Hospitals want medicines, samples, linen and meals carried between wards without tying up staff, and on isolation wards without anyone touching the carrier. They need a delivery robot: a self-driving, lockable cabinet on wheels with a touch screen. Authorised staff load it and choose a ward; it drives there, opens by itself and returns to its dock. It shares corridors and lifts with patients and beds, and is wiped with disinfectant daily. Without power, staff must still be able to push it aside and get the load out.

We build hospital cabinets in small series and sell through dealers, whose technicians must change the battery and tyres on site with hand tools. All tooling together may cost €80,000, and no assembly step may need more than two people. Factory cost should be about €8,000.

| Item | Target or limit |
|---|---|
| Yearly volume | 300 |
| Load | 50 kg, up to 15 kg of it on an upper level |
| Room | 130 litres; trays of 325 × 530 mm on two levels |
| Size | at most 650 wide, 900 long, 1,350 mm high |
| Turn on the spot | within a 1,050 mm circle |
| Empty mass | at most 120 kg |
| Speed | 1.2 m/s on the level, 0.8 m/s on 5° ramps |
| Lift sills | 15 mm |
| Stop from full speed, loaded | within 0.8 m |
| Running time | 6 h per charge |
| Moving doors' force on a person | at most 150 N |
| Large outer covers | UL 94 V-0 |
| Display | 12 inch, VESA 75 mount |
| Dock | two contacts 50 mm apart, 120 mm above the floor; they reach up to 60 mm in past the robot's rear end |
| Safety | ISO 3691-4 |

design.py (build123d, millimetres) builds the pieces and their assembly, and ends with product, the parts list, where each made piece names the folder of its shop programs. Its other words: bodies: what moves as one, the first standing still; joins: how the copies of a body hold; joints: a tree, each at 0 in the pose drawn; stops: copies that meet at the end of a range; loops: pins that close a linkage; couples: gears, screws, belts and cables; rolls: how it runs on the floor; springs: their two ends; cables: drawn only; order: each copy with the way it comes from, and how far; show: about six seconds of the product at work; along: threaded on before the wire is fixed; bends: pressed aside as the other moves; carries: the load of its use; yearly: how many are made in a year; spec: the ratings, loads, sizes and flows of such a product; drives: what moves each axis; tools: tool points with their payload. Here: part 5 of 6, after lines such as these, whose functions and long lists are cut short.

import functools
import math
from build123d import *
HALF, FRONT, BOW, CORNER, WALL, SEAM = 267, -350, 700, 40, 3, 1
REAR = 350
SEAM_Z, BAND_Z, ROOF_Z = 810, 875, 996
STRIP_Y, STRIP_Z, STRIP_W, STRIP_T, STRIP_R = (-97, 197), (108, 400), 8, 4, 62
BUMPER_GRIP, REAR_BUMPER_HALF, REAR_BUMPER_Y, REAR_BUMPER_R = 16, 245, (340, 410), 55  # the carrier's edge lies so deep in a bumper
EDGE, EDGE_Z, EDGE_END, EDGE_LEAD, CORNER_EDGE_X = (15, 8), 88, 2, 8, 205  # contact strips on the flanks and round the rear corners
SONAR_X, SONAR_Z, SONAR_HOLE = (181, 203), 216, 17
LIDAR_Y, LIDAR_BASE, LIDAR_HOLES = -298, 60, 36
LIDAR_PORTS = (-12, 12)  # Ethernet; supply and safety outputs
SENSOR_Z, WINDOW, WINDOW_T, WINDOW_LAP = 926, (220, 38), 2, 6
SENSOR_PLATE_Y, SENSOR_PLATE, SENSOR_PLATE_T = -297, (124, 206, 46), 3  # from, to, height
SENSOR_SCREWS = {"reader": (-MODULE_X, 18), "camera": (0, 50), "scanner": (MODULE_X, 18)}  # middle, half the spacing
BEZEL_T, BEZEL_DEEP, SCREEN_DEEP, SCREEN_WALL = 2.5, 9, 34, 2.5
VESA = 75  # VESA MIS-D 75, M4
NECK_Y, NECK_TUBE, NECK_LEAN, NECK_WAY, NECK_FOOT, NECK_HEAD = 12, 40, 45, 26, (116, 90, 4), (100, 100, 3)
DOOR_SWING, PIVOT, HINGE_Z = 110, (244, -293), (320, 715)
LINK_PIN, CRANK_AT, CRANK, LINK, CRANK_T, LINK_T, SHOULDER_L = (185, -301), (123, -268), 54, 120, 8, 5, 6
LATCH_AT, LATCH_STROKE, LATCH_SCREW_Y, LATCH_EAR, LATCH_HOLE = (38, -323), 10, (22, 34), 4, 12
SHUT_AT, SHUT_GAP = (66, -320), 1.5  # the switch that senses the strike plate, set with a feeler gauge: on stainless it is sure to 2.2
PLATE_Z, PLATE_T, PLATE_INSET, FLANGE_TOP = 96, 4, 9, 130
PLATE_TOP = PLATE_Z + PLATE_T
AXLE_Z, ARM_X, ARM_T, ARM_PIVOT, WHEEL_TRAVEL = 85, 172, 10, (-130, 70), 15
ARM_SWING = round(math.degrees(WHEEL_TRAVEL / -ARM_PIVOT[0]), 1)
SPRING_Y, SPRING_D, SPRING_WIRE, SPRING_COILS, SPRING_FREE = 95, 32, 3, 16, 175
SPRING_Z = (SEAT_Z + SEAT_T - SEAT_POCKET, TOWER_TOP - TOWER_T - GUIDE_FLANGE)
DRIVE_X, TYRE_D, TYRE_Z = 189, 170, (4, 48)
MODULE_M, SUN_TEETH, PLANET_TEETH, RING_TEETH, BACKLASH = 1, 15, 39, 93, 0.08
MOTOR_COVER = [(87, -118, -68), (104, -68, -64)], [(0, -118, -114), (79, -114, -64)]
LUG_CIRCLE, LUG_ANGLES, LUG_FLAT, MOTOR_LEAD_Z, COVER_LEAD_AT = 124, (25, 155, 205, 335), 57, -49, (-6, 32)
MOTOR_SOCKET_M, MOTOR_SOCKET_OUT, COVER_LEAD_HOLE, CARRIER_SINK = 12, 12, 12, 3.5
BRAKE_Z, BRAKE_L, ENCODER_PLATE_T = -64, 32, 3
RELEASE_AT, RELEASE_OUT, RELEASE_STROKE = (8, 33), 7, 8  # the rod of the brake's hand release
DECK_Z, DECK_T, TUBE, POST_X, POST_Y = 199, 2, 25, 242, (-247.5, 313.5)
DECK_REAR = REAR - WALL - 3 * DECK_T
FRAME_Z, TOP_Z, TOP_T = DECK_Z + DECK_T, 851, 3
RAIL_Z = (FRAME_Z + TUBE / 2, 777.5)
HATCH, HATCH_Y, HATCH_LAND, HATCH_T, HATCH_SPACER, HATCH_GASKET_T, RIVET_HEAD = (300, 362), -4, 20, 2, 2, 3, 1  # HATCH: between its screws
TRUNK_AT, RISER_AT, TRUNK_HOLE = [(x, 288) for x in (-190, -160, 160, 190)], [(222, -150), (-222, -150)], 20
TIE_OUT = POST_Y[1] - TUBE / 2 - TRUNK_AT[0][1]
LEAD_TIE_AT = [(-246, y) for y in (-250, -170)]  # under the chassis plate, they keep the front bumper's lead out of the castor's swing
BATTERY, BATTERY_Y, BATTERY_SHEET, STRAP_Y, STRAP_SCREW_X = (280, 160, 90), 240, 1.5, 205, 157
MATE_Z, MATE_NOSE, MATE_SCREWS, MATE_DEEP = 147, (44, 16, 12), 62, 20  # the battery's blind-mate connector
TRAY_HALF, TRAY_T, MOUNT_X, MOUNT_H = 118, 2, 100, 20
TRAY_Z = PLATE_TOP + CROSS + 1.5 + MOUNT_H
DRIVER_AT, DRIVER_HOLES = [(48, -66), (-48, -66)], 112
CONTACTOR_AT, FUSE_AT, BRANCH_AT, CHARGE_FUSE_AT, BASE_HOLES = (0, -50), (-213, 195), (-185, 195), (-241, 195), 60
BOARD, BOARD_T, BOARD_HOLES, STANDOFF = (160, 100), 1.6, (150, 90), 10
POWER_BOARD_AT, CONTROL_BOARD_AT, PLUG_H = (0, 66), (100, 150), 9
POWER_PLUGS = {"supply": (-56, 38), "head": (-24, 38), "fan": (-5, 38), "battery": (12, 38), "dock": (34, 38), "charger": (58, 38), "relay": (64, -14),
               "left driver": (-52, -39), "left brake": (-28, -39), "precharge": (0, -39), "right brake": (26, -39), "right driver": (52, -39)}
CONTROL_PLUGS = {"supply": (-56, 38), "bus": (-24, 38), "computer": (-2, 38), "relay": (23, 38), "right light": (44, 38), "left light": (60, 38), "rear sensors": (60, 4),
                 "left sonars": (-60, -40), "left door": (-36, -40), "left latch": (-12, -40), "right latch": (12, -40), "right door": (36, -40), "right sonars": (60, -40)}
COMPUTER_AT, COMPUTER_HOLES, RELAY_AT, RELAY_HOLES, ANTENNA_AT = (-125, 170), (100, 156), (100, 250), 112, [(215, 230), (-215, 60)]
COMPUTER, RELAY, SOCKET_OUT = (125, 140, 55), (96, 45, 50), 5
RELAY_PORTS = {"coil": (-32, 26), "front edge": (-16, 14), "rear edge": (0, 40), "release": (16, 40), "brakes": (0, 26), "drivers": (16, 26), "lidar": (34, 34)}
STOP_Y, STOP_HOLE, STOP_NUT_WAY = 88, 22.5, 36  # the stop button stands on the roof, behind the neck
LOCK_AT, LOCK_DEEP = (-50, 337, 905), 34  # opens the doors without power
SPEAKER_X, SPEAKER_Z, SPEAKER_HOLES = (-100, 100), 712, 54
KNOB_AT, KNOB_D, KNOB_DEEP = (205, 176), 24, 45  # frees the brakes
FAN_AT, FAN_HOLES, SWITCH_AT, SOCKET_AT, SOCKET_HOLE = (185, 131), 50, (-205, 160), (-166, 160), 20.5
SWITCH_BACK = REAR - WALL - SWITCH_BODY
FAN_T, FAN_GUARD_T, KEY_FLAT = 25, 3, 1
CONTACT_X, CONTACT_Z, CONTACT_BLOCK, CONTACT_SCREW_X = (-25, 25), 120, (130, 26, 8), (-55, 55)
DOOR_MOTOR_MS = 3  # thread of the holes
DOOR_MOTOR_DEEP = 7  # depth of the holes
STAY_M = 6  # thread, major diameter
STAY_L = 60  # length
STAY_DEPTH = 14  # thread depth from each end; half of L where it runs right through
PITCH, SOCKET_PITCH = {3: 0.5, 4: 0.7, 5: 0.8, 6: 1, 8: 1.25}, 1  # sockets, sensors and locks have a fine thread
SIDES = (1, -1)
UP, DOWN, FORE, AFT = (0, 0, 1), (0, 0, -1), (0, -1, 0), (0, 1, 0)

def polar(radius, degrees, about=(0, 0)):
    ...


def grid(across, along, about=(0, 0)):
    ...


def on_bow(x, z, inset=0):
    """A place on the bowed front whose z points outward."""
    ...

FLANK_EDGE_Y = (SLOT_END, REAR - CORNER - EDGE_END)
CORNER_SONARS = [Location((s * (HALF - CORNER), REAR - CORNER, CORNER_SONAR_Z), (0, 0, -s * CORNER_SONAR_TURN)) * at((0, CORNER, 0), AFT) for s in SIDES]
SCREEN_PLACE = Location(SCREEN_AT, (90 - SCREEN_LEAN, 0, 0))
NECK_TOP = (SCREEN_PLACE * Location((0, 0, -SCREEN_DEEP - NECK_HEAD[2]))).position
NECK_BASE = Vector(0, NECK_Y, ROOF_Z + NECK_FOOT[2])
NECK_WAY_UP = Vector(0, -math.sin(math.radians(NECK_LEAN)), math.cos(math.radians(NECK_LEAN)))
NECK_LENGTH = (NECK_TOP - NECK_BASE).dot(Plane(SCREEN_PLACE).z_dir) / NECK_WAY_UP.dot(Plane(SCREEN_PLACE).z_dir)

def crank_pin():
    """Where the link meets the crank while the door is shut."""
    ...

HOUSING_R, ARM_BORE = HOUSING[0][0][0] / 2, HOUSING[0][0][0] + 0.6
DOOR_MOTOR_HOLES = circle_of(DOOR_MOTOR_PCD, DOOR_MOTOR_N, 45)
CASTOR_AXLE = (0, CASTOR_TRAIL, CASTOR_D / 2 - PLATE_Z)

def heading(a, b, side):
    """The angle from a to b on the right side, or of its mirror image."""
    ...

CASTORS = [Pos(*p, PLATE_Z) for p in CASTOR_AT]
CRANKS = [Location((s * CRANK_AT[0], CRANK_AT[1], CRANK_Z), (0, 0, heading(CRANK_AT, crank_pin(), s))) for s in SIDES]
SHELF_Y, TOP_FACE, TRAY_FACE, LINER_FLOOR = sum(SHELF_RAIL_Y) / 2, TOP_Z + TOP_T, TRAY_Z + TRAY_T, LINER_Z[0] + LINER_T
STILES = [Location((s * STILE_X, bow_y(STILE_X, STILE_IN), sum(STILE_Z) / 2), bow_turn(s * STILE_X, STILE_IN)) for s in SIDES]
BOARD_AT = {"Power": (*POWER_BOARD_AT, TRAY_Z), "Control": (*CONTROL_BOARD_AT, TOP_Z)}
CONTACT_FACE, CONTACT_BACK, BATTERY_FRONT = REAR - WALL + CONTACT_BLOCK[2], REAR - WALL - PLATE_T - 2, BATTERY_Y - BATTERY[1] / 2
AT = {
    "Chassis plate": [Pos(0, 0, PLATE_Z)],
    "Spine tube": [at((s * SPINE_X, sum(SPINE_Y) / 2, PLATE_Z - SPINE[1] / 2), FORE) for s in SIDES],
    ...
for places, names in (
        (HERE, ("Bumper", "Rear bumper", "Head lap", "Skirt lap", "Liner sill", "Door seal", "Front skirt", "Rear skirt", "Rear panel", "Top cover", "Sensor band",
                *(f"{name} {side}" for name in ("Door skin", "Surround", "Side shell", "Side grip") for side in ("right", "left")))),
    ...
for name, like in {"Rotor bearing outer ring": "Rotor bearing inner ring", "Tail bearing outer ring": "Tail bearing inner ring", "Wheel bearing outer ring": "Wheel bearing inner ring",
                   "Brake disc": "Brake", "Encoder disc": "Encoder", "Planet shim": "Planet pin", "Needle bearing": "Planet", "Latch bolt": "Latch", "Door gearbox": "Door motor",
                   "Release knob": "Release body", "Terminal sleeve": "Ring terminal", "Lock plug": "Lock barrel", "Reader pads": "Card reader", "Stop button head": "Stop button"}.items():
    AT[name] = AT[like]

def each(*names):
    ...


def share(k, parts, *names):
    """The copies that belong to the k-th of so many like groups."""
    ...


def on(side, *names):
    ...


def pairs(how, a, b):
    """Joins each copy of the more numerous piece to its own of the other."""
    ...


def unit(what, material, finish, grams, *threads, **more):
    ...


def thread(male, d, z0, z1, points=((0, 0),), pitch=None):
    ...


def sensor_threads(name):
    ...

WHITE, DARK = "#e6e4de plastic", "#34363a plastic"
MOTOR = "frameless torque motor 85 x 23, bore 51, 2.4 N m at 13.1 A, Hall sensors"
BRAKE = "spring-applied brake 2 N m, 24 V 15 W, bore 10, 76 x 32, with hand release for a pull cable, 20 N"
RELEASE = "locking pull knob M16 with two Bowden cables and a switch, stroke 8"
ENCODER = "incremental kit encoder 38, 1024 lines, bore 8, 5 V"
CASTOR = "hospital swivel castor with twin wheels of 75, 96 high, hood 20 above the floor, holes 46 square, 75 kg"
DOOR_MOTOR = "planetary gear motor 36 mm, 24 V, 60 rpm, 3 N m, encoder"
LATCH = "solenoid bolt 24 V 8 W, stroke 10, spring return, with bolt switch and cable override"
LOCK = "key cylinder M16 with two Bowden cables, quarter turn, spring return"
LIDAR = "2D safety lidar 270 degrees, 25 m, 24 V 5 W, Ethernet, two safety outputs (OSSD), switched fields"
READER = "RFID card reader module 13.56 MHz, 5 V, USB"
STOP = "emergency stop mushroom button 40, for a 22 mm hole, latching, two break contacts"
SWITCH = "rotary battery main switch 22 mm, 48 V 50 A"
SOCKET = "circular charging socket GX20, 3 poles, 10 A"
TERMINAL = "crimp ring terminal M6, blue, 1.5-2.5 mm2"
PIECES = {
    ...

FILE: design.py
    "Hinge bush": unit("flanged plain bush 5 x 7 x 5, flange 11, plastic", "acetal (POM)", "grey plastic", 0.2),
    "Pivot circlip": unit("shaft circlip DIN 471 12 x 1, groove 11.5 x 1.1", "spring steel", "blackened steel", 0.5, flexible=True),
    "Brake key": unit("feather key 3 x 3, 10 long, round ends, DIN 6885", "steel C45", "steel", 0.7),
    **dict.fromkeys(("Crank pin", "Link pin"), unit("shoulder screw 5 x 6, M4, 12.9", "alloy steel 12.9", "blackened steel", 3.4, *thread(True, 4, 0, -8))),
    "Panel spacer": unit("round spacer M4 x 20, bore 4.3, outside 8, nylon", "PA6", "white plastic", 0.8),
    "Deck grommet": unit("rubber grommet for a 20 mm hole, 20 x 15, 2 mm panel", "rubber", "black rubber", 2, flexible=True),
    "Top grommet": unit("rubber grommet for a 20 mm hole, 20 x 15, 3 mm panel", "rubber", "black rubber", 2, flexible=True),
    "Rivet nut": unit("rivet nut M6 with flat head, for 2 mm walls", "steel", "zinc steel", 4.3, *thread(False, 6, -7.5, -14)),
    "Frame nut": unit("blind rivet nut M4, flat head, sheet 0.5-3, steel", "steel", "zinc steel", 1.5, *thread(False, 4, -5.5, -10)),
    "Hatch spacer": unit("spacer ring 4.3 x 12 x 2, stainless", "stainless steel 304", "stainless steel", 1.6),
    "Bumper stay": unit("hexagon standoff M6 x 60, female-female, 10 across flats, brass", "brass", "brass", 38.9,
                        *thread(False, STAY_M, 0, STAY_DEPTH), *thread(False, STAY_M, STAY_L, STAY_L - STAY_DEPTH)),
    "Stile plug": unit("tube end plug or cap, plug for tube 50 x 25 x 1-2.5", "polyethylene", "grey plastic", 8.3),
    "Battery pad": unit("rubber bumper 20 x 25, self-adhesive", "rubber", "black rubber", 9),
    "Ring terminal": unit(TERMINAL, "copper, tinned", "tin", 1.06),
    "Terminal sleeve": unit(TERMINAL, "pvc", "blue plastic", 0.09),
    "Contact washer": unit("spring lock washer M6, DIN 127 B, 6.1 x 11.8 x 1.6", "zinc steel", "zinc steel", 0.855),
    "Motor socket": unit("keyed panel socket M12, 3 power poles 16 A (30 A peak) and 5 signal poles", "brass", "nickel", 12, *thread(True, MOTOR_SOCKET_M, 0, -8, pitch=SOCKET_PITCH)),
    "Wave washer": unit("wave spring washer for bearing 6000, 25.6 x 21.4 x 0.3, 40 N", "spring steel", "bright steel", 0.365, flexible=True),
    "Cover lead sleeve": unit("rubber cable sleeve 12 x 9, 5 long", "rubber", "black rubber", 0.3),
    "Tray edging": unit("rubber grommet strip for 2 mm sheet, cut to length", "rubber", "black rubber", 2, flexible=True),
    "Trunk tie": unit("cable tie 4.8 on a self-adhesive base 20 x 20", "PA6", "black plastic", 2),
    "Rubber mount": unit("rubber buffer mount 20 x 20 M6, stud 18 mm and tapped hole", "steel", "black rubber", 20, *thread(True, 6, 0, -18), *thread(False, 6, MOUNT_H, MOUNT_H - 7)),
    "Stator": unit(MOTOR, "electrical steel", "copper", 465),
    "Rotor": unit(MOTOR, "steel", "nickel", 191),
    "Brake": unit(BRAKE, "steel", "zinc steel", 597),
    "Brake disc": unit(BRAKE, "steel", "dark grey paint", 53),
    "Brake release": unit(BRAKE, "steel", "zinc steel", 3),
    "Release adjuster": unit("Bowden cable adjuster M8, brass", "brass", "nickel", 3, *thread(True, 8, 0, -4)),
    "Release body": unit(RELEASE, "zinc", "nickel", 45, *thread(True, 16, 0, -KNOB_DEEP, pitch=SOCKET_PITCH)),
    "Release knob": unit(RELEASE, "steel", "red plastic", 28),
    "Release nut": unit(RELEASE, "brass", "nickel", 4, *thread(False, 16, 0, 4, pitch=SOCKET_PITCH)),
    "Encoder": unit(ENCODER, "PBT-GF30", "black plastic", 18),
    "Encoder disc": unit(ENCODER, "aluminium", "aluminium", 3),
    "Castor plate": unit(CASTOR, "steel", "zinc steel", 116),
    "Castor hood": unit(CASTOR, "PA6", "dark grey plastic", 67),
    "Castor wheels": unit(CASTOR, "PA6", "dark grey plastic", 102),
    "Door gearbox": unit(DOOR_MOTOR, "steel and zinc", "steel", 181.7, *thread(False, DOOR_MOTOR_MS, 0, -DOOR_MOTOR_DEEP, DOOR_MOTOR_HOLES)),
    "Door motor": unit(DOOR_MOTOR, "zinc steel", "grey zinc steel", 227),
    "Door motor shaft": unit(DOOR_MOTOR, "steel C45", "steel", 11),
    "Latch": unit(LATCH, "steel", "zinc steel", 110),
    "Latch bolt": unit(LATCH, "steel", "blackened steel", 22),
    "Shut switch": unit("inductive proximity switch M8, range 4 mm, 24 V, NPN, with locknut", "brass", "nickel", 12, *thread(True, 8, 0, -12, pitch=SOCKET_PITCH)),
    "Lock barrel": unit(LOCK, "zinc", "nickel", 32, *thread(True, 16, 0, -LOCK_DEEP, pitch=SOCKET_PITCH)),
    "Lock plug": unit(LOCK, "brass", "nickel", 22),
    "Lock nut": unit(LOCK, "brass", "nickel", 4, *thread(False, 16, 0, 4, pitch=SOCKET_PITCH)),
    "Door seal": unit("adhesive-lined edge trim with a thin lip, closed-cell EPDM sponge, for 0.8 sheet, cut to length", "foam", "black foam", 25),
    "Meeting seal": unit("self-adhesive closed-cell EPDM tape 8 x 3, cut to length", "foam", "black foam", 3),
    **{name: unit("self-adhesive closed-cell EPDM tape 12 x 1.5, cut to length", "foam", "black foam", grams) for name, grams in (("Front lap", 1.5), ("Rear lap", 2), ("Skirt lap", 1.5), ("Head lap", 4.5))},
    "Battery": unit("lithium battery pack 24 V 40 Ah, 60 A, with protection board, thermistor and CAN, handle and blind-mate plug", "ABS", "#2b3f66 plastic", 5500),
    "Battery connector": unit("blind-mate drawer connector, floating, 2 poles 60 A and 4 signal poles", "PBT-GF30", "black plastic", 45, *thread(False, 4, 0, -7, [(s * MATE_SCREWS / 2, 0) for s in SIDES])),
    "Contactor": unit("DC safety contactor 48 V 50 A, coil 24 V 4 W", "PBT-GF30", "black plastic", 190),
    "Fuse": unit("bolt-down fuse 40 A 58 V in covered holder", "PBT-GF30", "black plastic", 45),
    **dict.fromkeys(("Branch fuse", "Charge fuse"), unit("blade fuse 10 A 58 V in covered holder", "PBT-GF30", "black plastic", 35)),
    "Servo driver": unit("brushless servo driver 24 V, 15 A, 30 A peak, CANopen, encoder input and output, safe torque off, separate logic supply 24 V 3 W, isolated brake output", "aluminium", "black paint", 280),
    "Computer": unit("fanless industrial computer 24 V 25 W (9 to 36 V), Ethernet, USB, CAN, WLAN, audio", "aluminium", "dark grey paint", 1100),
    "Safety relay": unit("configurable safety relay 24 V 4 W, two channels: inputs for OSSD, two contact edges and four switches, speed monitor, four contact pairs of 3 A with their own logic and delay", "PA6", "yellow plastic", 280),
    "Antenna": unit("WLAN stub antenna 2.4 and 5 GHz, M6 stud", "ABS", "black plastic", 15, *thread(True, 6, 0, -8)),
    "Lidar": unit(LIDAR, "aluminium", "black paint", 330, *thread(False, 4, 0, 9, grid(LIDAR_HOLES, LIDAR_HOLES))),
    "Lidar window": unit(LIDAR, "PC", "#b3170f plastic", 25),
    "Bumper": unit("safety contact edge 25 x 37, EPDM, 8k2, formed to length", "rubber EPDM", "#121212 rubber", 620),
    "Rear bumper": unit("safety contact edge 25 x 70, hollow EPDM, switches within 6, overtravel 32, wired through, 490 long", "rubber EPDM", "#121212 rubber", 560),
    "Flank edge": unit("self-adhesive safety contact strip 15 x 8, TPE, switches at 25 N, wired through, 438 long", "TPE", "#e6e4de rubber", 40),
    "Corner edge": unit("self-adhesive safety contact strip 15 x 8, TPE, switches at 25 N, wired through, formed to R40, 90 long", "TPE", "#e6e4de rubber", 9),
    **dict.fromkeys(("Sonar", "Rear sonar"), unit("ultrasonic distance sensor 40 kHz, flush, 17 mm, 5 V", "ABS", WHITE, 6)),
    "Dock finder": unit("infrared docking beacon receiver, flush, 17 mm, 5 V", "PC", "#1c0d10 plastic", 5),
    "Light strip": unit("LED neon strip 8 x 4, blue, 24 V 5 W, self-adhesive", "silicone", "#5a62ff plastic", 35),
    "Speaker": unit("loudspeaker 66 square, 8 ohm 5 W", "steel", "black paint", 110, *thread(False, 3, 0, -6, grid(SPEAKER_HOLES, SPEAKER_HOLES))),
    "Fan": unit("fan 60 x 25, 24 V 2 W, with M4 inserts", "PBT-GF30", "black plastic", 60, *thread(False, 4, 0, -FAN_T, grid(FAN_HOLES, FAN_HOLES))),
    "Fan guard": unit("finger guard for a 60 mm fan", "PA6", "black plastic", 6),
    "Main switch": unit(SWITCH, "PA6", "black plastic", 15, *thread(True, 22, 0, -14, pitch=1.5)),
    "Main switch body": unit(SWITCH, "PA6", "black plastic", 95, *thread(False, 22, 0, 13, pitch=1.5)),
    "Charging socket": unit(SOCKET, "zinc", "nickel", 22, *thread(True, 20, 0, -12, pitch=1)),
    "Charging socket nut": unit(SOCKET, "brass", "nickel", 4, *thread(False, 20, 0, 4, pitch=1)),
    "Stop button": unit(STOP, "PA6", "yellow plastic", 42, *thread(True, 22, 0, -13, pitch=1.5)),
    "Stop button head": unit(STOP, "PA6", "red plastic", 14),
    "Stop button nut": unit(STOP, "PA6", "grey plastic", 4, *thread(False, 22, 0, 6, pitch=1.5)),
    "Depth camera": unit("depth camera 210 x 30, 5 V 2.5 W, USB", "aluminium", "black paint", 210, *sensor_threads("camera")),
    "Lens glass": unit("optical window, round, 22 x 2, coated glass", "glass", "#2c2e34 plastic", 1.9),
    "Projector glass": unit("optical window, round, 10 x 2, coated glass", "glass", "#d5d8ff plastic", 0.4),
    "Card reader": unit(READER, "ABS", "#101114 plastic", 45, *sensor_threads("reader")),
    "Reader pads": unit(READER, "ABS", "#6b6e74 plastic", 2),
    "Code scanner": unit("2D code scanner module, 5 V 1.5 W, USB", "aluminium", "#b9b9b6 paint", 70, *sensor_threads("scanner")),
    "Display": unit("open-frame touch display 12 inch, 12 V 9 W, VESA 75", "glass", "#a9bdd6 plastic", 900, *thread(False, 4, SCREEN_WALL - SCREEN_DEEP, SCREEN_WALL - SCREEN_DEEP + 9, grid(VESA, VESA))),
}

BODIES, JOINTS, STOPS, LOOPS, COUPLES, DRIVEN, COILS = {"chassis": ["Chassis plate-1"]}, [], [], [], [], [], []
HAND, ACROSS = ("right", "left"), [1, 0, 0]
RATIO, MOTOR_TORQUE, MOTOR_PEAK, MOTOR_RPM, EFFICIENCY = RING_TEETH / SUN_TEETH, 2.4, 5.5, 1050, 0.9  # on 24 V: the peak at 30 A, the speed on the level; at rated torque it falls to about 810 rpm


def joint(name, parent, copies, point, axis, kind="hinge", **more):
    BODIES[name] = copies
    JOINTS.append({"name": name, "type": kind, "on": parent, "moves": name, "at": list(point), "axis": list(axis), **more})


def crank_sweep():
    """How far the crank turns while the door swings open."""
    pin = polar(math.dist(PIVOT, LINK_PIN), heading(PIVOT, LINK_PIN, 1) + DOOR_SWING, PIVOT)
    span = math.dist(CRANK_AT, pin)
    opened = heading(CRANK_AT, pin, 1) - math.degrees(math.acos((span ** 2 + CRANK ** 2 - LINK ** 2) / (2 * span * CRANK)))
    return round((opened - heading(CRANK_AT, crank_pin(), 1)) % 360, 1)


joint("release knob", "chassis", each("Release knob"), AT["Release knob"][0].position, AFT, "slide", range=[0, RELEASE_STROKE], holds_by=each("Release knob", "Release body"))
joint("key", "chassis", each("Lock plug"), LOCK_AT, AFT, range=[0, 90], holds_by="hand")
for k, (s, hand) in enumerate(zip(SIDES, HAND)):
    arm, wheel, rotor, door, crank, link, latch = (f"{hand} {name}" for name in ("arm", "wheel", "rotor", "door", "crank", "link", "latch"))
    axle, swing, free = (s * DRIVE_X, 0, AXLE_Z), (0, 0, s), {"after": {latch: LATCH_STROKE}}
    joint(arm, "chassis", on(k, "Swing arm", "Pivot boss", "Spring seat", "Pivot bush", "Motor housing", "Lug screw", "Stator", "End plate", "Brake", "Brake screw", "Encoder plate",
                             "Encoder", "Encoder screw", "Motor cover", "Motor cover screw", "Motor socket", "Cover lead sleeve", "Release adjuster", "Rotor bearing outer ring", "Tail bearing outer ring",
                             "Wave washer", "Wheel bearing inner ring", "Bearing sleeve", "Planet carrier", "Carrier dowel", "Carrier screw", "Planet pin", "Planet shim"), (s * ARM_X, *ARM_PIVOT), ACROSS, range=[-ARM_SWING, ARM_SWING])
    joint(wheel, arm, on(k, "Wheel hub", "Wheel rim", "Rim screw", "Tyre", "Hub seal", "Wheel bearing outer ring", "Ring gear", "Hub cap", "Hub cap screw"), axle, ACROSS)
    joint(rotor, arm, on(k, "Sun shaft", "Rotor hub", "Rotor", "Brake key", "Brake disc", "Encoder disc", "Rotor bearing inner ring", "Tail bearing inner ring"), axle, ACROSS)
    for n in range(3 * k, 3 * k + 3):
        planet = f"{hand} planet {n % 3 + 1}"
        joint(planet, arm, share(n, 6, "Planet", "Needle bearing"), AT["Planet"][n].position, ACROSS)
        COUPLES.append({"follows": planet, "drive": wheel, "ratio": RING_TEETH / PLANET_TEETH, "between": [each("Planet")[n], *on(k, "Ring gear")]})
    COUPLES.append({"follows": rotor, "drive": f"{hand} planet 1", "ratio": -PLANET_TEETH / SUN_TEETH, "between": [*on(k, "Sun shaft"), on(k, "Planet")[0]]})
    joint(f"{hand} release", arm, on(k, "Brake release"), AT["Brake release"][k].position, (-s, 0, 0), "slide", range=[0, RELEASE_STROKE])
    COUPLES.append({"follows": f"{hand} release", "drive": "release knob", "ratio": 1, "cable": True})
    STOPS += [{"joint": arm, "at": ARM_SWING, "between": on(k, "Spring seat", "Bump stop")}, {"joint": arm, "at": -ARM_SWING, "between": on(k, "Spring seat", "Droop washer")}]
    COILS.append({"copy": f"Spring-{k + 1}", "from": [arm, [s * ARM_X, SPRING_Y, SPRING_Z[0]]], "to": ["chassis", [s * ARM_X, SPRING_Y, SPRING_Z[1]]]})
    joint(latch, "chassis", on(k, "Latch bolt"), (s * LATCH_AT[0], LATCH_AT[1], TOP_FACE), UP, "slide", range=[0, LATCH_STROKE])
    joint(crank, "chassis", on(k, "Door crank", "Door motor shaft", "Crank set screw", "Crank pin"), CRANKS[k].position, swing, range=[0, crank_sweep()], **free)
    joint(link, crank, on(k, "Door link"), AT["Door link"][k].position, swing)
    joint(door, "chassis", [f"Door skin {hand}-1", *on(k, "Door panel", "Hinge block", "Door stile", "Stile plug", "Hinge leaf", "Leaf screw", "Hinge pin", "Hinge clip", "Head rail", "Finger pocket", "Link pin",
                                                       "Strike plate", "Strike screw", "Meeting seal")],
          (s * PIVOT[0], PIVOT[1], HINGE_Z[0]), swing)
    LOOPS.append({"between": [link, door], "at": list(AT["Link pin"][k].position), "axis": list(swing)})
    DRIVEN += [{"joint": wheel, "by": on(k, "Stator", "Rotor"), "rated": round(MOTOR_TORQUE * RATIO * EFFICIENCY, 1), "peak": round(MOTOR_PEAK * RATIO * EFFICIENCY), "speed": round(6 * MOTOR_RPM / RATIO), "brake": True},
               {"joint": crank, "by": on(k, "Door motor", "Door motor shaft"), "rated": 1.5, "peak": 1.5, "speed": 90},  # limited by its current: 9 N at the leaf's edge, 95 N at its heel
               {"joint": latch, "by": on(k, "Latch", "Latch bolt"), "rated": 3, "peak": 5, "speed": 100}]
for k, castor in enumerate(CASTORS):
    joint(f"castor {k + 1}", "chassis", share(k, 4, "Castor hood"), castor.position, UP, holds_by="load")
    joint(f"castor wheel {k + 1}", f"castor {k + 1}", share(k, 4, "Castor wheels"), (castor * Pos(CASTOR_AXLE)).position, ACROSS)

JOINS = [join for how, a, b in (
    ("weld", "Chassis plate", "Spine tube"), ("weld", "Chassis plate", "Cross tube"), ("weld", "Chassis plate", "Pivot fork"), ("weld", "Chassis plate", "Spring tower"),
    ("weld", "Spine tube", "Nut bar"), ("weld", "Swing arm", "Pivot boss"), ("weld", "Swing arm", "Spring seat"),
    ("weld", "Front post", "Lower rail"), ("weld", "Front post", "Upper rail"), ("weld", "Rear post", "Lower rail"), ("weld", "Rear post", "Upper rail"),
    ("weld", "Top plate", "Front post"), ("weld", "Top plate", "Rear post"), ("weld", "Liner wrap", "Liner side"), ("weld", "Liner side", "Shelf rail"),
    ("weld", "Liner wrap", "Liner roof"), ("weld", "Liner side", "Liner roof"), ("weld", "Liner wrap", "Liner sill"), ("weld", "Liner side", "Liner sill"), ("weld", "Liner side", "Liner tab"), ("weld", "Top plate", "Lock bracket"),
    ("weld", "Top plate", "Bolt sleeve"), ("weld", "Neck foot", "Neck tube"), ("weld", "Neck head", "Neck tube"),
    ("press", "Pivot boss", "Pivot bush"), ("press", "Door stile", "Stile plug"),
    ("press", "Sun shaft", "Rotor hub"), ("press", "Sun shaft", "Rotor bearing inner ring"), ("press", "Sun shaft", "Tail bearing inner ring"),
    ("press", "Wheel hub", "Wheel bearing outer ring"), ("press", "Wheel hub", "Hub seal"), ("press", "Motor housing", "Carrier dowel"),
    ("press", "Planet carrier", "Planet pin"), ("press", "Planet", "Needle bearing"), ("press", "Skirt block", "Skirt insert"),
    ("press", "Electronics tray", "Driver nut"), ("press", "Top plate", "Head nut"), ("press", "Top plate", "Top cover nut"),
    ("press", "Top plate", "Bridge nut"), ("press", "Neck bridge", "Neck nut"), ("snap", "Pivot circlip", "Pivot pin"), ("snap", "Shell clip", "Upper rail"),
    ("overmould", "Tyre", "Wheel rim"),
    ("crimp", "Cross tube", "Rivet nut"),
    ("glue", "Motor cover", "Cover lead sleeve"), ("glue", "Contact plate", "Battery pad"),
    ("glue", "Floor hatch", "Hatch gasket"), ("glue", "Floor hatch", "Hatch spacer"), ("glue", "Bumper", "Bumper carrier"), ("glue", "Rear bumper", "Rear carrier"), ("rests", "Shelf", "Shelf rail"),
    ("glue", "Motor housing", "Stator"), ("glue", "Rotor hub", "Rotor"), ("glue", "Sun shaft", "Encoder disc"), ("glue", "Spring guide", "Bump stop"), ("glue", "Liner roof", "Door seal"),
    ("glue", "Front skirt", "Slot floor"), ("glue", "Slot wall", "Slot tongue"), ("glue", "Slot wall", "Wall block"), ("glue", "Front skirt", "Skirt block"), ("glue", "Rear panel", "Panel spacer"),
    ("glue", "Rear panel", "Dock finder"), ("glue", "Rear skirt", "Skirt lap"), ("glue", "Top cover", "Head lap"), ("glue", "Top cover", "Sensor band"), ("glue", "Top cover", "Side grip right"), ("glue", "Top cover", "Side grip left"),
    ("glue", "Door stile", "Hinge block"), ("glue", "Head rail", "Finger pocket"), ("glue", "Rear skirt", "Corner edge"),
    ("glue", "Sensor band", "Camera window"), ("glue", "Camera window", "Lens glass"), ("glue", "Camera window", "Projector glass"), ("glue", "Screen bezel", "Screen gasket")) for join in pairs(how, a, b)]
for k, hand in enumerate(HAND):
    for cover, names in (("Door skin", ("Door panel", "Door stile", "Hinge block", "Head rail", "Finger pocket", "Meeting seal")), ("Surround", ("Cover block", "Sonar", "Front lap")),
                         ("Side shell", ("Shell clip", "Light strip", "Flank edge", "Rear lap"))):
        JOINS += [[f"{cover} {hand}-1", copy, "glue"] for copy in on(k, *names)]
    JOINS += [[bracket, copy, "press"] for bracket, copy in zip(each(f"Hinge bracket {hand}"), on(k, "Hinge bush"))]
    JOINS += [[rail, *on(k, name), "weld"] for rail, name in zip(each("Cross rail"), ("Front post", "Lower rail", "Lower rail", "Rear post", "Rear post"))]
    JOINS += [[f"Hatch rail-{k + 1}", rail, "weld"] for rail in each("Cross rail")[1:3]]
    JOINS += [[("Rear panel-1", "Rear skirt-1")[k], copy, "glue"] for copy in on(k, "Rear sonar")]
    JOINS += [[("Electronics tray-1", "Top plate-1")[k], copy, "press"] for copy in on(k, "Standoff")]
JOINS += [[tie, base, "glue"] for tie, base in zip(each("Trunk tie"), len(TRUNK_AT) * ["Cross rail-5"] + len(LEAD_TIE_AT) * ["Chassis plate-1"])]
# MIG stitches of 30 at a pitch of 100: on both sides of the sill's rail and the front cross rail, and inside the lower rails. Pins in the spacers' holes line up deck and frame.
JOINS += [[rail, "Deck-1", "weld"] for rail in ("Hatch rail-3", "Cross rail-1", *each("Lower rail"))]
JOINS += [[rail, copy, "crimp"] for rail, copy in zip(3 * ["Cross rail-2"] + 3 * ["Cross rail-3"] + each("Hatch rail")[:2] + 2 * ["Cross rail-4"] + 2 * ["Cross rail-5"], each("Frame nut"))]


def put(copies, way=UP, travel=60, **more):
    return {"put": each(copies) if isinstance(copies, str) else copies, "from": [round(v, 4) for v in way], "travel": travel, **more}


def first(copies):
    return {"put": each(copies) if isinstance(copies, str) else copies}


def moved(copies, *path):
    return {"put": each(copies) if isinstance(copies, str) else copies, "path": [list(move) for move in path]}


def each_its_way(name, travel=20):
    """Every copy comes along its own axis."""
    return [put([copy], Plane(place).z_dir, travel) for copy, place in zip(each(name), AT[name])]


def group(name, steps, way=UP, travel=60, path=None):
    """Built aside, then fitted as one."""
    return [{"group": name, "steps": steps}, moved([f"@{name}"], *path) if path else put([f"@{name}"], way, travel)]

def drive_steps(k):
    s, hand, mine = SIDES[k], HAND[k], functools.partial(on, k)
    out, inward = (s, 0, 0), (-s, 0, 0)
    inner, outer = mine("Wheel bearing inner ring"), mine("Wheel bearing outer ring")
    planets = [step for n in range(3 * k, 3 * k + 3) for step in group(f"planet {n + 1}", [first(share(n, 6, "Planet")), put(share(n, 6, "Needle bearing"), out, 20)], out, 20)]
    drive = [first(mine("Motor housing")), put(mine("Stator"), inward), put(mine("Motor socket"), UP, 20),
             *group(f"{hand} rotor", [first(mine("Sun shaft")), put(mine("Rotor hub"), inward, 110), put(mine("Rotor"), inward, 110), put(mine("Rotor bearing inner ring", "Rotor bearing outer ring"), out, 80),
                                      put(mine("Tail bearing inner ring", "Tail bearing outer ring"), inward), put(mine("Brake key"), UP, 10)], inward, 130),
             put(mine("Wave washer"), inward), put(mine("End plate"), inward, 70), put(mine("Brake", "Brake disc", "Brake release"), inward), put(mine("Encoder plate"), inward, 30), put(mine("Brake screw"), inward),
             put(mine("Encoder", "Encoder disc"), inward, 30), put(mine("Encoder screw"), inward, 20), put(mine("Motor cover"), inward), put(mine("Motor cover screw", "Cover lead sleeve", "Release adjuster"), inward, 70),
             *group(f"{hand} hub", [first(mine("Wheel hub")), put([inner[0], outer[0]], inward, 30), put(mine("Bearing sleeve"), out, 40), put([inner[1], outer[1]], out, 30), put(mine("Hub seal"), inward, 20)], out, 70),
             put(mine("Carrier dowel"), out, 40),
             *group(f"{hand} carrier", [first(mine("Planet carrier")), put(mine("Planet shim"), out, 20), *planets, put(mine("Planet pin"), out, 30)], out, 40),
             put(mine("Carrier screw"), out, 40), put(mine("Ring gear"), out, 30), put(mine("Hub cap"), out, 20), put(mine("Hub cap screw"), out, 40),
             *group(f"{hand} tyre", [first(mine("Wheel rim")), put(mine("Tyre"), out)], out, 70), put(mine("Rim screw"), out, 30)]
    bushes = mine("Pivot bush")
    arm = [first(mine("Swing arm")), put(mine("Pivot boss"), out), put(mine("Spring seat"), AFT), put(bushes[:1], out, 25), put(bushes[1:], inward, 25),
           *group(f"{hand} drive", drive, out, 130), put(mine("Lug screw"), inward, 120)]
    return [put(mine("Spring guide"), DOWN, 190), put(mine("Droop bolt"), UP, 170), put(mine("Bump stop"), DOWN, 100), put(mine("Spring"), DOWN, 190),
            *group(f"{hand} arm", arm, DOWN, 180), put(mine("Pivot pin"), out, 100), put(mine("Pivot circlip"), inward, 10), put(mine("Droop washer"), DOWN, 30), put(mine("Droop nut"), DOWN, 30)]


def through_posts(name):
    """From the open side, then forward through the post."""
    return [moved(on(k, name), (0, 45, 0), (s * 60, 0, 0)) for k, s in enumerate(SIDES)]


def door_steps(k):
    s, hand, mine = SIDES[k], HAND[k], functools.partial(on, k)
    stile, inward = [first(mine("Door stile")), put(mine("Stile plug")[:1], UP, 25), put(mine("Stile plug")[1:], DOWN, 25)], Plane(STILES[k]).y_dir
    leaf = [first(f"Door skin {hand}"), *group(f"{hand} stile", stile, inward), put(mine("Hinge block"), inward),
            put(mine("Door panel", "Head rail", "Meeting seal"), AFT),  # a bonding jig places them all from the skin's trimmed edges
            put(mine("Hinge leaf"), AFT), put(mine("Finger pocket", "Strike plate"), UP, 20), put(mine("Leaf screw", "Strike screw"), UP, 25)]
    return [*group(f"{hand} door", leaf, FORE, 150),
            moved(mine("Hinge pin"), (0, 0, 25), (s * 60, 0, 0)), moved(mine("Hinge clip"), (0, 10, 0), (s * 60, 0, 0)), put(mine("Door stop"), UP, 20)]


def front_steps(k):
    hand, mine = HAND[k], functools.partial(on, k)
    half = [first(f"Surround {hand}"), *[put([copy], -Plane(place).z_dir, 20) for copy, place in zip(mine("Sonar"), AT["Sonar"][2 * k:])], put(mine("Cover block", "Front lap"), AFT)]
    return [*group(f"{hand} surround", half, FORE, 150), put(mine("Surround screw"), AFT, 45)]


def side_steps(k):
    out, hand, mine = Vector(SIDES[k], 0, 0), HAND[k], functools.partial(on, k)
    shell = [first(f"Side shell {hand}"), put(mine("Shell clip", "Rear lap"), -out), put(mine("Light strip", "Flank edge"), out, 20)]
    return [*group(f"{hand} side", shell, out, 80), put(mine("Side screw"), out, 20)]


SCREEN_OUT = Plane(SCREEN_PLACE).z_dir
ORDER = [
    first("Chassis plate"), put(each("Spine tube", "Pivot fork"), DOWN, 80), put(each("Nut bar")[::2], FORE), put(each("Nut bar")[1::2], AFT), put("Cross tube"), put("Spring tower", UP, 100),
    *[put(share(k, 4, "Castor plate", "Castor hood", "Castor wheels"), DOWN, 100) for k in range(4)],
    *[moved(each("Castor nut")[k::4], (30 if k > 1 else -30, 0, 0), (0, 0, -100)) for k in range(4)], put("Castor bolt", UP, 30),
    *drive_steps(0), *drive_steps(1),
    put(each("Contactor", "Fuse", "Branch fuse", "Charge fuse")), put("Switchgear screw"),
    *group("battery tray", [first("Battery tray"), put("Battery connector", FORE, 30), put("Connector screw", AFT, 20)], UP, 80), put("Battery strap"), put("Strap screw", UP, 110),
    put("Bumper stay", DOWN), put(on(0, "Stay screw"), UP, 30), put(each("Trunk tie")[len(TRUNK_AT):], DOWN, 20),
    *group("slot wall", [first("Slot wall"), put("Wall block", AFT), put("Slot tongue", DOWN, 20)]), put("Wall screw", UP, 80),
    put("Rivet nut"), put("Rubber mount"),
    *group("tray", [first("Electronics tray"), put(each("Driver nut") + on(0, "Standoff"), DOWN, 20), put("Tray edging", UP, 20),
                    put(each("Servo driver", "Power board")), put(each("Driver screw") + on(0, "Board screw"))]),
    put("Tray screw"), put("Deck spacer", UP, 110), put("Spacer screw", DOWN, 100),
    *group("frame", [first(on(0, "Front post")), put(on(0, "Lower rail", "Upper rail"), AFT), put(on(0, "Rear post"), AFT), put("Cross rail", (-1, 0, 0)),
                     put(on(1, "Lower rail", "Upper rail"), (-1, 0, 0)), put(on(1, "Front post", "Rear post"), (-1, 0, 0)), put(each("Hatch rail")[:2]), put("Top plate"), put("Lock bracket"), put("Bolt sleeve", DOWN, 20),
                     put("Deck", DOWN), put(["Hatch rail-3"]), put(on(1, "Standoff") + each("Head nut", "Bridge nut"), DOWN, 20), *each_its_way("Top cover nut"),
                     put(each("Top grommet")[:-1] + each("Frame nut")[:-4], UP, 20), put(each("Frame nut")[-4:], AFT, 20), put(each("Trunk tie")[:len(TRUNK_AT)], FORE, 20),
                     put("Deck grommet", UP, 20), put(each("Release body", "Release knob"), AFT), put("Release nut", FORE)]),
    put("Frame screw"),
    put(each("Door gearbox", "Door motor", "Door motor shaft")), put("Door motor screw", DOWN, 20), put("Door crank", DOWN, 20),
    *each_its_way("Crank set screw", 10), put("Door link", DOWN, 20), put("Crank pin", DOWN, 20),
    *group("liner", [first("Liner wrap"), put(on(0, "Liner side"), (1, 0, 0)), put(on(1, "Liner side"), (-1, 0, 0)), put("Shelf rail", FORE, 620), put("Liner roof"), put("Liner sill", FORE),
                     put(on(0, "Liner tab"), (1, 0, 0)), put(on(1, "Liner tab"), (-1, 0, 0))],
           path=[(0, 0, RIVET_HEAD + 1), (0, -700, 0)]),
    *through_posts("Liner tab screw"), put(each("Liner tab nut", "Door seal"), FORE), moved("Shelf", (0, 0, 25), (0, -700, 0)),
    *group("hatch", [first("Floor hatch"), put("Hatch spacer", DOWN, 20), put("Hatch gasket", DOWN, 20)], path=[(0, 0, 60), (0, -600, 0)]), moved("Hatch screw", (0, 0, 80), (0, -600, 0)),
    put(each("Hinge bracket right", "Hinge bracket left"), FORE), put("Hinge bush", UP, 15), *through_posts("Bracket screw"), put("Bracket washer", FORE, 20), put("Bracket nut", FORE, 20),
    *door_steps(0), *door_steps(1), put("Link pin", UP, 40),
    put(each("Latch", "Latch bolt", "Shut switch")), put("Latch screw"), put(each("Lock barrel", "Lock plug"), AFT), put("Lock nut", FORE),
    *group("camera", [first("Camera bracket"), put("Depth camera", FORE), put(share(1, 3, "Sensor screw"), AFT, 20)]),
    put(each("Computer", "Safety relay", "Control board", "Antenna"), UP, 70), put(each("Head screw") + on(1, "Board screw"), UP, 70),
    *group("bridge", [first("Neck bridge"), put("Neck nut", DOWN, 20), put(each("Top grommet")[-1:], UP, 20)]), put("Bridge screw", UP, 150), *front_steps(0), *front_steps(1),
    *group("head", [first("Top cover"), put("Side grip right", (1, 0, 0.3)), put("Side grip left", (-1, 0, 0.3)), *each_its_way("Grip screw"), put("Head lap", DOWN, 20),
                    *group("band", [first("Sensor band"), *group("window", [first("Camera window"), *each_its_way("Lens glass"), *each_its_way("Projector glass")], AFT),
                                    *group("reader", [first(on(1, "Sensor plate")), put(each("Card reader", "Reader pads"), FORE), put(share(0, 3, "Sensor screw"), AFT, 20)], AFT, 80),
                                    *group("scanner", [first(on(0, "Sensor plate")), put("Code scanner", FORE), put(share(2, 3, "Sensor screw"), AFT, 20)], AFT, 80),
                                    put("Sensor plate screw", AFT, 30)], FORE, 120),
                    put(each("Stop button", "Stop button head")), put("Stop button nut", DOWN)], UP, 220),
    *each_its_way("Top cover screw"),
    *group("neck", [first("Neck foot"), put("Neck tube"), put("Neck head", SCREEN_OUT)]), put("Neck screw", UP, 20),
    put("Screen shell", SCREEN_OUT), put("Display", SCREEN_OUT), put("VESA screw", -SCREEN_OUT, 15),
    *group("bezel", [first("Screen bezel"), put("Screen gasket", -SCREEN_OUT)], SCREEN_OUT), put("Bezel screw", -SCREEN_OUT, 20),
    # Last on and first off, for service: lidar, front skirt, bumpers, sides, battery and rear
    put(each("Lidar", "Lidar window"), FORE, 120), put("Lidar screw", DOWN, 80),
    *group("front skirt", [first("Front skirt"), put("Skirt block", AFT), put("Skirt insert", DOWN, 20), put("Slot floor")], FORE, 250),
    *group("bumper", [first("Bumper carrier"), put("Bumper", FORE, 160)], DOWN), *group("rear bumper", [first("Rear carrier"), put("Rear bumper", AFT)], DOWN),
    put(each("Bumper screw", "Skirt screw") + on(1, "Stay screw"), DOWN, 30),
    *side_steps(0), *side_steps(1), put("Battery", AFT, 220),
    *group("contacts", [first("Contact plate"), put("Contact block", AFT, 20), put(each("Contact block screw", "Dock contact"), AFT, 40), put(on(0, "Contact nut") + each("Battery pad"), FORE, 20),
                        put(each("Ring terminal", "Terminal sleeve"), FORE, 20), put("Contact washer", FORE, 20), put(on(1, "Contact nut"), FORE, 20)], AFT),
    put("Contact plate screw", AFT, 20),
    *group("rear skirt", [first("Rear skirt"), put("Fan", FORE), put(on(0, "Fan screw") + each("Main switch", "Charging socket", "Corner edge"), AFT), put("Fan guard", FORE),
                          put(on(1, "Fan screw") + each("Main switch body", "Charging socket nut", "Skirt lap"), FORE),
                          *[put([copy], -Plane(place).z_dir, 15) for copy, place in zip(on(1, "Rear sonar"), CORNER_SONARS)]], AFT, 80),
    *group("rear panel", [first("Rear panel"), put(each("Speaker", "Panel spacer", "Dock finder") + on(0, "Rear sonar"), FORE), put("Speaker screw", AFT, 20)], AFT, 80), put(each("Rear screw", "Panel screw"), AFT, 40),
]


def both(name, value):
    return {f"{hand} {name}": value for hand in HAND}


def cable(d, finish, *points):
    """Through points on the chassis, or through (body, point)."""
    stops = [p if isinstance(p[0], str) else ("chassis", p) for p in points]
    spots = [Vector(p) for _, p in stops]
    ways = [(b - a).normalized() for a, b in zip(spots, spots[1:])]
    lengths = [(b - a).length for a, b in zip(spots, spots[1:])]
    ways = [ways[0], *((a * la + b * lb).normalized() for a, b, la, lb in zip(ways, ways[1:], lengths, lengths[1:])), ways[-1]]
    return {"d": d, "finish": f"{finish} rubber", "through": [[body, list(p), [round(v, 3) for v in way]] for (body, p), way in zip(stops, ways)]}


def plug(board, name, toward=(0, 1)):
    """From a board's socket, up and away."""
    (x, y, z), (u, v) = BOARD_AT[board], (POWER_PLUGS if board == "Power" else CONTROL_PLUGS)[name]
    top = z + STANDOFF + BOARD_T + PLUG_H
    return [(x + u, y + v, top), (x + u + 4 * toward[0], y + v + 4 * toward[1], top + 9), (x + u + 18 * toward[0], y + v + 18 * toward[1], top + 15)]


def trunk(k, dx, dy, start=0):
    """Up behind the liner, through both grommets."""
    x, y = TRUNK_AT[k][0] + dx, TRUNK_AT[k][1] + dy
    return [(x, y - 45, DECK_Z - 27), (x, y - 12, DECK_Z - 19), *((x, y, z) for z in (DECK_Z - 3, DECK_Z + 30, TOP_Z - 30, TOP_FACE + 4))][start:]


def past_battery(z, s=-1):
    """From under the tray, between a spring tower and the battery."""
    return [(s * x, y, high) for x, y, high in ((62, 72, 141), (108, 98, 141), (131, 118, z - 8), (141, 143, z), (156, 178, z + 3))]


def riser(s, dy):
    x, y = s * RISER_AT[0][0], RISER_AT[0][1] + dy
    return [*((x, y, z) for z in (RAIL_Z[1] - 80, RAIL_Z[1] - 30, TOP_Z - 20, TOP_FACE + 4)), (x - 6 * s, y + 22, TOP_FACE + 24)]


def into_driver(x):
    """Up through the tray's slot."""
    return [(x, 8, TRAY_Z - 3), (x, 4, TRAY_FACE + 9), (x, DRIVER_AT[0][1] + 49 + SOCKET_OUT, TRAY_FACE + 16)]


def into_fuse(holder, end):
    """Down onto a holder's front or rear stud."""
    return [(holder[0], holder[1] + end * y, PLATE_TOP + z) for y, z in ((18, 37), (9, 24))]


def into_computer(x, side):
    return [(COMPUTER_AT[0] + x, COMPUTER_AT[1] + side * y, TOP_FACE + 20) for y in (95, COMPUTER[1] / 2 + SOCKET_OUT)]


def into_relay(port, side=1):
    """From the trunk on that side, round behind the relay."""
    x, y, z = RELAY_AT[0] + RELAY_PORTS[port][0], RELAY_AT[1] + RELAY[1] / 2 + SOCKET_OUT, TOP_FACE + RELAY_PORTS[port][1]
    wide = 16 + abs(RELAY_PORTS[port][0] - 34 * side) / 5
    return [(x + 14 * side, y + wide, z), (x + 2 * side, y + wide - 8, z), (x, y, z)]


def from_lidar(s):
    """Under the slot's floor and the tray, to the rear."""
    return [(s * x, y, z) for x, y, z in ((LIDAR_PORTS[1], LIDAR_Y + LIDAR_BASE / 2 + SOCKET_OUT, 114), (LIDAR_PORTS[1], -225, 114), (16, -195, 121), (21, -176, 136), (27, -156, 142), (42, -120, 142),
                                          (56, -40, 134), (56, 30, 134))] + past_battery(160, s)


MATE_Y = BATTERY_FRONT - BATTERY_SHEET - MATE_DEEP
CABLES = [
    cable(6, "red", (-17, MATE_Y, MATE_Z - 2), (-24, 121, 144), (-50, 110, 142), (-100, 116, 140), (-128, 132, 137), (-152, 137, 137), (-190, 140, 138), (-209, 160, 139), *into_fuse(FUSE_AT, -1)),  # battery to fuse
    cable(6, "red", *into_fuse(FUSE_AT, 1)[::-1], (-214, 240, 150), (-214, 282, 151), (-214, SWITCH_BACK, 151)),  # fuse to main switch
    cable(6, "red", (-196, SWITCH_BACK, 151), (-195, 282, 150), (-186, 246, 147), *past_battery(146)[::-1], (-50, 25, 141), (-42, -30, 142), (-16, -50, 141)),  # on to the contactor
    cable(5, "red", (-196, SWITCH_BACK, 169), (-200, 280, 166), (-199, 238, 154), *into_fuse(BRANCH_AT, 1)),  # and to the branch fuse
    cable(2.5, "red", *into_fuse(BRANCH_AT, -1)[::-1], (-165, 163, 170), (-127, 144, 184), *plug("Power", "supply", (-0.7, 0.7))[::-1]),
    cable(2.5, "black", (-5, MATE_Y, MATE_Z + 5), (-8, 129, 158), (-18, 127, 180), *plug("Power", "supply", (0.7, 0.7))[::-1]),
    cable(3, "red", *plug("Power", "battery", (-0.7, 0.7)), (-60, 140, 188), (-125, 150, 176), (-190, 152, 158), (-232, 162, 146), *into_fuse(CHARGE_FUSE_AT, -1)),  # the charge, to its fuse
    cable(3, "red", *into_fuse(CHARGE_FUSE_AT, 1)[::-1], (-230, 217, 140), *into_fuse((FUSE_AT[0] - 6, FUSE_AT[1]), 1)),  # and on to the battery's side of the main switch
    cable(3, "black", (8, MATE_Y, MATE_Z + 5), (11, 129, 158), (24, 128, 180), *plug("Power", "battery", (0.7, 0.7))[::-1]),
    cable(2, "red", (11, CONTACTOR_AT[1] + 5, 141), (3, -20, 141), (0, 2, 143), (0, 7, TRAY_Z), (0, 7, 176), *plug("Power", "precharge", (0, -0.7))[::-1]),
    cable(7, "black", *plug("Power", "head", (-0.7, 0.7)), (-100, 142, 192), (-150, 158, 190), (-178, 200, 178), *trunk(0, -3, 0), (-184, 286, 884), (-150, 280, 896), (-20, 250, 892),
          *plug("Control", "supply", (-0.7, 0.7))[::-1]),
    cable(3, "black", *plug("Power", "fan"), (70, 148, 190), (132, 150, 194), (166, 185, 182), (176, 250, 160), (178, 305, 165), (178, 322, 168), (178, 332, FAN_AT[1] + 30)),
    cable(5, "black", (SOCKET_AT[0], 330, SOCKET_AT[1]), (-166, 295, 166), (-156, 200, 190), (-135, 135, 194), (-70, 86, 193), *plug("Power", "charger", (-0.7, -0.7))[::-1]),  # hand charger
    cable(4, "grey", (20, MATE_Y, MATE_Z + 4), (26, 120, 147), (40, 35, 141), *into_driver(40)),  # CAN
    cable(4, "grey", (8, -76, 172), (-8, -76, 172)),
    cable(4, "grey", (-70, -12, 172), (-76, 4, 178), (-98, 50, 184), (-120, 125, 180), (-150, 168, 170), *trunk(1, -3.5, 2), (-155, 288, 876), (-120, 284, 884), (10, 250, 884),
          *plug("Control", "bus", (-0.7, 0.7))[::-1]),
    cable(5, "blue", *from_lidar(-1), *trunk(1, 2.5, 2.5), (-156, 284, 874), *into_computer(-28, 1)),
    cable(5, "yellow", *from_lidar(1), *trunk(2, -3.5, -2), (155, 289, 880), *into_relay("lidar")[1:]),
    cable(4, "yellow", (8, -64, 172), (-8, -64, 172)),  # torque off, and the encoders' speed
    cable(4, "yellow", (70, -12, 172), (76, 4, 178), (98, 50, 184), (120, 125, 180), (150, 168, 170), *trunk(2, -2, 3.5), (153, 295, 874), *into_relay("drivers")),
    cable(4, "yellow", *plug("Power", "relay", (0.7, 0.7)), (112, 128, 193), (150, 162, 187), *trunk(2, 3, 3.5), (158, 297, 874), *into_relay("brakes")),
    cable(4, "yellow", (-21, -40, 116), (-40, -15, 126), (-48, 35, 130), *past_battery(168), *trunk(0, 3.5, 2.5), (-178, 292, 874), (-140, 294, 880), *into_relay("coil", -1)),
    cable(3, "yellow", (-253, -269, 41), (-250, -272, 48), (-247, -270, 70), *((*p, PLATE_Z - TIE_OUT) for p in LEAD_TIE_AT), (-247, -95, 84), (-250, -76, 110), (-251, -70, 165), (-251, -40, 192), (-251, 150, 192),
          (-215, 205, 184), *trunk(0, 3, -3.5), (-178, 288, 868), (-140, 297, 868), *into_relay("front edge", -1)),
    cable(3, "yellow", (134, REAR_BUMPER_Y[0], 41), (134, 333, 42), (137, 331, 54), (141, 340, 85), (143, 340, 104), (149, 322, 114), (154, 285, 125), (160, 270, 155), *trunk(2, 1, -4.5, 1),
          (159, 291, 886), *into_relay("rear edge")),
    cable(3, "yellow", (KNOB_AT[0] - 8, 306, KNOB_AT[1]), (186, 298, 174), (175, 278, 174), *trunk(2, 4.5, -1, 1), (162, 292, 886), *into_relay("release")),
    cable(4, "yellow", (0, STOP_Y, ROOF_Z - 47), (0, STOP_Y + 8, 934), (0, 135, 922), (6, 225, 914), (22, 258, 902), (RELAY_AT[0] - RELAY[0] / 2 - SOCKET_OUT, RELAY_AT[1] + 13, TOP_FACE + 38)),  # stop button
    cable(5, "black", *plug("Control", "relay"), (122, RELAY_AT[1] - RELAY[1] / 2 - SOCKET_OUT, TOP_FACE + 30)),
    cable(6, "black", *plug("Control", "computer", (-0.7, 0.7)), (40, 208, 896), (-30, 200, 882), (-57.5, 200, 874)),
    cable(7, "black", *into_computer(30, -1)[::-1], (-50, 50, 890), (-8, 24, 940), (0, 14, 980), (0, 11, 1000), *(tuple(NECK_BASE + NECK_WAY_UP * t) for t in (30, NECK_LENGTH - 25)),
          tuple(NECK_TOP + SCREEN_OUT * (NECK_HEAD[2] + SCREEN_WALL))),
    cable(3, "black", (215 - 7, 230, 859), (190, 228, 862), (150, 216, 864), (0, 214, 864), (-57.5, 216, 874)),  # antennas
    cable(3, "black", (-215 + 7, 60, 859), (-190, 62, 864), *into_computer(-38, -1)),
]
for k, (x, _) in enumerate(SENSOR_SCREWS.values()):
    CABLES.append(cable(4, "black", (x, SENSOR_PLATE_Y, SENSOR_Z), (x, SENSOR_PLATE_Y + 25, SENSOR_Z), (0.6 * x - 45, -190, 912), (-150 + 10 * k, -60, 890), *into_computer(12 * k - 26, -1)))
for k, place in enumerate(AT["Rear sonar"] + AT["Dock finder"]):
    tail, bend, (dx, dy) = (place * Pos(0, 0, -13)).position, (place * Pos(0, 0, -22)).position, polar(3.5, 72 * k)
    x, y = TRUNK_AT[3][0] + dx, TRUNK_AT[3][1] + dy
    if tail.Z > DECK_Z:
        way = [(tail.X + 6, 314, 252), (x - 8, y + 12, 400 + 30 * k), (x, y, 700), *trunk(3, dx, dy, 4)]
    else:
        way = [*([(-232, 318, 186), (-200, 328, 190), (-100, 337, 187), (100, 337, 187), (165, 322, 185)] if tail.X < 0 else [(228, 300, 160), (208, 288, 164)]), (x, y + 3, 184), *trunk(3, dx, dy, 2)]
    CABLES.append(cable(2.5, "grey", tuple(tail), tuple(bend), *way, (x - 2, y - 14, 884), (182 + dx, 215, 900), *plug("Control", "rear sensors", (0.7, 0.7))[::-1]))
for k, (s, hand) in enumerate(zip(SIDES, HAND)):
    arm, lead, tail = f"{hand} arm", s * (DRIVE_X + MOTOR_LEAD_Z), DRIVE_X + MOTOR_COVER[0][0][1]
    way_y, way_z, rod_y, rod_z = s * COVER_LEAD_AT[0], AXLE_Z + COVER_LEAD_AT[1], s * RELEASE_AT[0], AXLE_Z + RELEASE_AT[1]
    CABLES += [
        cable(5, "orange", *((arm, (lead, 0, AXLE_Z + z)) for z in (40, HOUSING_R - 8))),  # phases and Hall sensors, to the socket and on
        cable(7, "orange", *((arm, (lead, 0, AXLE_Z + HOUSING_R + z)) for z in (MOTOR_SOCKET_OUT, 20)), (lead - 3 * s, -25, 183), (lead - 20 * s, -60, 184), (s * 88, -70, 172)),
        cable(4, "grey", (arm, (s * (tail + 14), way_y / 2, AXLE_Z + 18.8)), (arm, (s * (tail + 11), way_y - 1, AXLE_Z + 28)), *((arm, (s * (tail + x), way_y - 1.8, way_z)) for x in (5, -2)),
              (s * 52, way_y - 4, 126), (s * 36, 2, 139), *into_driver(s * 34)),
        cable(3, "black", (arm, (s * (DRIVE_X + BRAKE_Z - BRAKE_L), way_y, AXLE_Z + 34)), *((arm, (s * (tail + x), way_y + 2.2, way_z)) for x in (6, -2)),
              (s * 48, way_y + 6, 128), (s * 31, 10, 140), (s * 28, 10, TRAY_Z - 3), (s * 28, 7, 176), *plug("Power", f"{hand} brake", (0, -0.7))[::-1]),
        cable(4, "black", ("release knob", (KNOB_AT[0] + 2 * s, DECK_REAR + 2 * DECK_T + 4 - KNOB_DEEP, KNOB_AT[1])), (KNOB_AT[0] + 2 * s, 285, KNOB_AT[1]), (197 + 2 * s, 235, 162), (170, 180, 146 + 2 * s),
              (142, 142, 141 + 2 * s), (122, 116, 132.5 + 2 * s), (85, 96, 122 + 2 * s), *([(35, 86, 122), (2, 52, 120), (22, 14, rod_z)] if s > 0 else [(35, 60, 114), (-5, 12, 114), (-38, rod_y, rod_z)]),
              *((arm, (s * (tail + x), rod_y, rod_z)) for x in (-10, 4)), (f"{hand} release", (s * (DRIVE_X + BRAKE_Z - BRAKE_L - RELEASE_OUT), rod_y, rod_z))),  # Bowden cable to the brake
        cable(3, "black", (LOCK_AT[0] + 3 * s, LOCK_AT[1] - LOCK_DEEP, LOCK_AT[2]), (LOCK_AT[0] + 3 * s, 270, 907), (-52 + 3 * s, 100, 916), (-50 + 3 * s, 0, 916), (20 * s - 18, -130, 900),
              *((s * LATCH_AT[0], y, TOP_FACE + 34) for y in (-260, LATCH_AT[1] + 18))),  # Bowden cable to the latch
        cable(4, "red", (11, CONTACTOR_AT[1] + 5, 141), (11 + 5 * s, -22, 140), (s * 16, -2, 141), *into_driver(s * 16)),
        cable(3, "black", (s * 58, -12, 172), (s * 58, -2, 176), *plug("Power", f"{hand} driver", (0, -0.7))[::-1]),  # logic supply and brake output
        cable(3, "yellow", *((s * x, FLANK_EDGE_Y[1] - EDGE_LEAD, EDGE_Z) for x in (HALF, HALF - 8)), (s * 252, 312, 78), (s * 243, 329, 62), (s * 226, 334, 48), (s * 218, REAR_BUMPER_Y[0], 41)),
        cable(3, "yellow", *((s * (CORNER_EDGE_X + EDGE_LEAD), y, EDGE_Z) for y in (REAR, REAR - 8)), (s * 212, 335, 78), (s * 210, 333, 50), (s * 210, REAR_BUMPER_Y[0], 41)),  # in the rear edge's loop
        cable(4, "black", (8 + 4 * s, MATE_Y, MATE_Z - 4), (8 + 4 * s, 115, 142), (s * 22, 35, 141), *into_driver(s * 22)),
        cable(2.5, ("red", "black")[k], *((s * CONTACT_X[1], CONTACT_BACK - 7.2, CONTACT_Z + z) for z in (15, 23)), (s * 25 + 5, 333, 152 - 2 * s), (s * 25 + 24, 331, 158 - 2 * s),
              *((x, y, 158 - 2 * s) for x, y in ((90, 329), (130, 329), (146, 312), (147, 280), (147, 190))), (143, 160, 176 - 2 * s), (118, 142, 187 - 2 * s), (75, 132, 191), *plug("Power", "dock", (0.7, 0.7))[::-1]),
        cable(4, "black", (s * CRANK_AT[0], CRANK_AT[1] + 9.7, TOP_FACE + 113), (s * CRANK_AT[0], -242, 966), (s * CRANK_AT[0], -211, 950), (s * CRANK_AT[0] + 6, -130, 900), (85 * s + 45, -60, 884), (85 * s + 45, 55, 884), *plug("Control", f"{hand} door", (0, -1))[::-1]),
        cable(3, "black", (s * LATCH_AT[0], LATCH_AT[1] + 12, TOP_FACE + 22), (s * LATCH_AT[0], -270, 876), (20 * s + 35, -60, 872), (20 * s + 35, 56, 876), *plug("Control", f"{hand} latch", (0, -1))[::-1]),
        cable(3, "grey", (s * SHUT_AT[0], SHUT_AT[1], TOP_FACE + 16), (s * SHUT_AT[0], -316, 882), (s * 63, -293, 886), (s * 48, -250, 880), (24 * s + 35, -60, 872), (24 * s + 35, 56, 876),
              *plug("Control", f"{hand} latch", (0, -1))[::-1]),
        cable(3, "black", (s * HALF, STRIP_Y[1], STRIP_Z[1] - 10), (s * (HALF - 12), STRIP_Y[1], STRIP_Z[1] - 8), (s * 238, 170, 405), (s * 222, 110, 440), (s * 222, -110, 610), *riser(s, 3),
              *([(205, 60, 884), (198, 200, 888)] if s > 0 else [(-170, -70, 880), (-60, -50, 900), (-20, 30, 905), (20, 150, 905), (90, 208, 900)]), *plug("Control", f"{hand} light", (0.7 * s, 0.7))[::-1]),
        cable(4, "black", (SPEAKER_X[k], REAR - WALL - 33, SPEAKER_Z), (SPEAKER_X[k] - 10, 296, SPEAKER_Z + 6), (-135, 287, 785 + 8 * k), *trunk(1, 2 * s, -4, 4), (-150, 280, 872), *into_computer(-12 + 12 * k, 1)),
    ]
    for n, x in enumerate(SONAR_X):
        tail = on_bow(s * x, SONAR_Z, 13).position
        CABLES.append(cable(2.5, "grey", tuple(tail), tuple(on_bow(s * (x + 2), SONAR_Z, 26).position), (s * 238, -283, 211 + 4 * n), (s * 257, -266, 211 + 4 * n), (s * 259, -240, 219 + 4 * n), (s * 252, -215, 250 + 4 * n),
                            (s * 223, -158, 400), *riser(s, -3 * n), *([(190, -40, 884), (165, 60, 886)] if s > 0 else [(-170, -80, 874), (-40, -50, 880), (20, 40, 884)]), *plug("Control", f"{hand} sonars", (0, -1))[::-1]))

PAYLOAD = 50
product = {
    "name": "Hospital delivery robot",
    "yearly": 300,
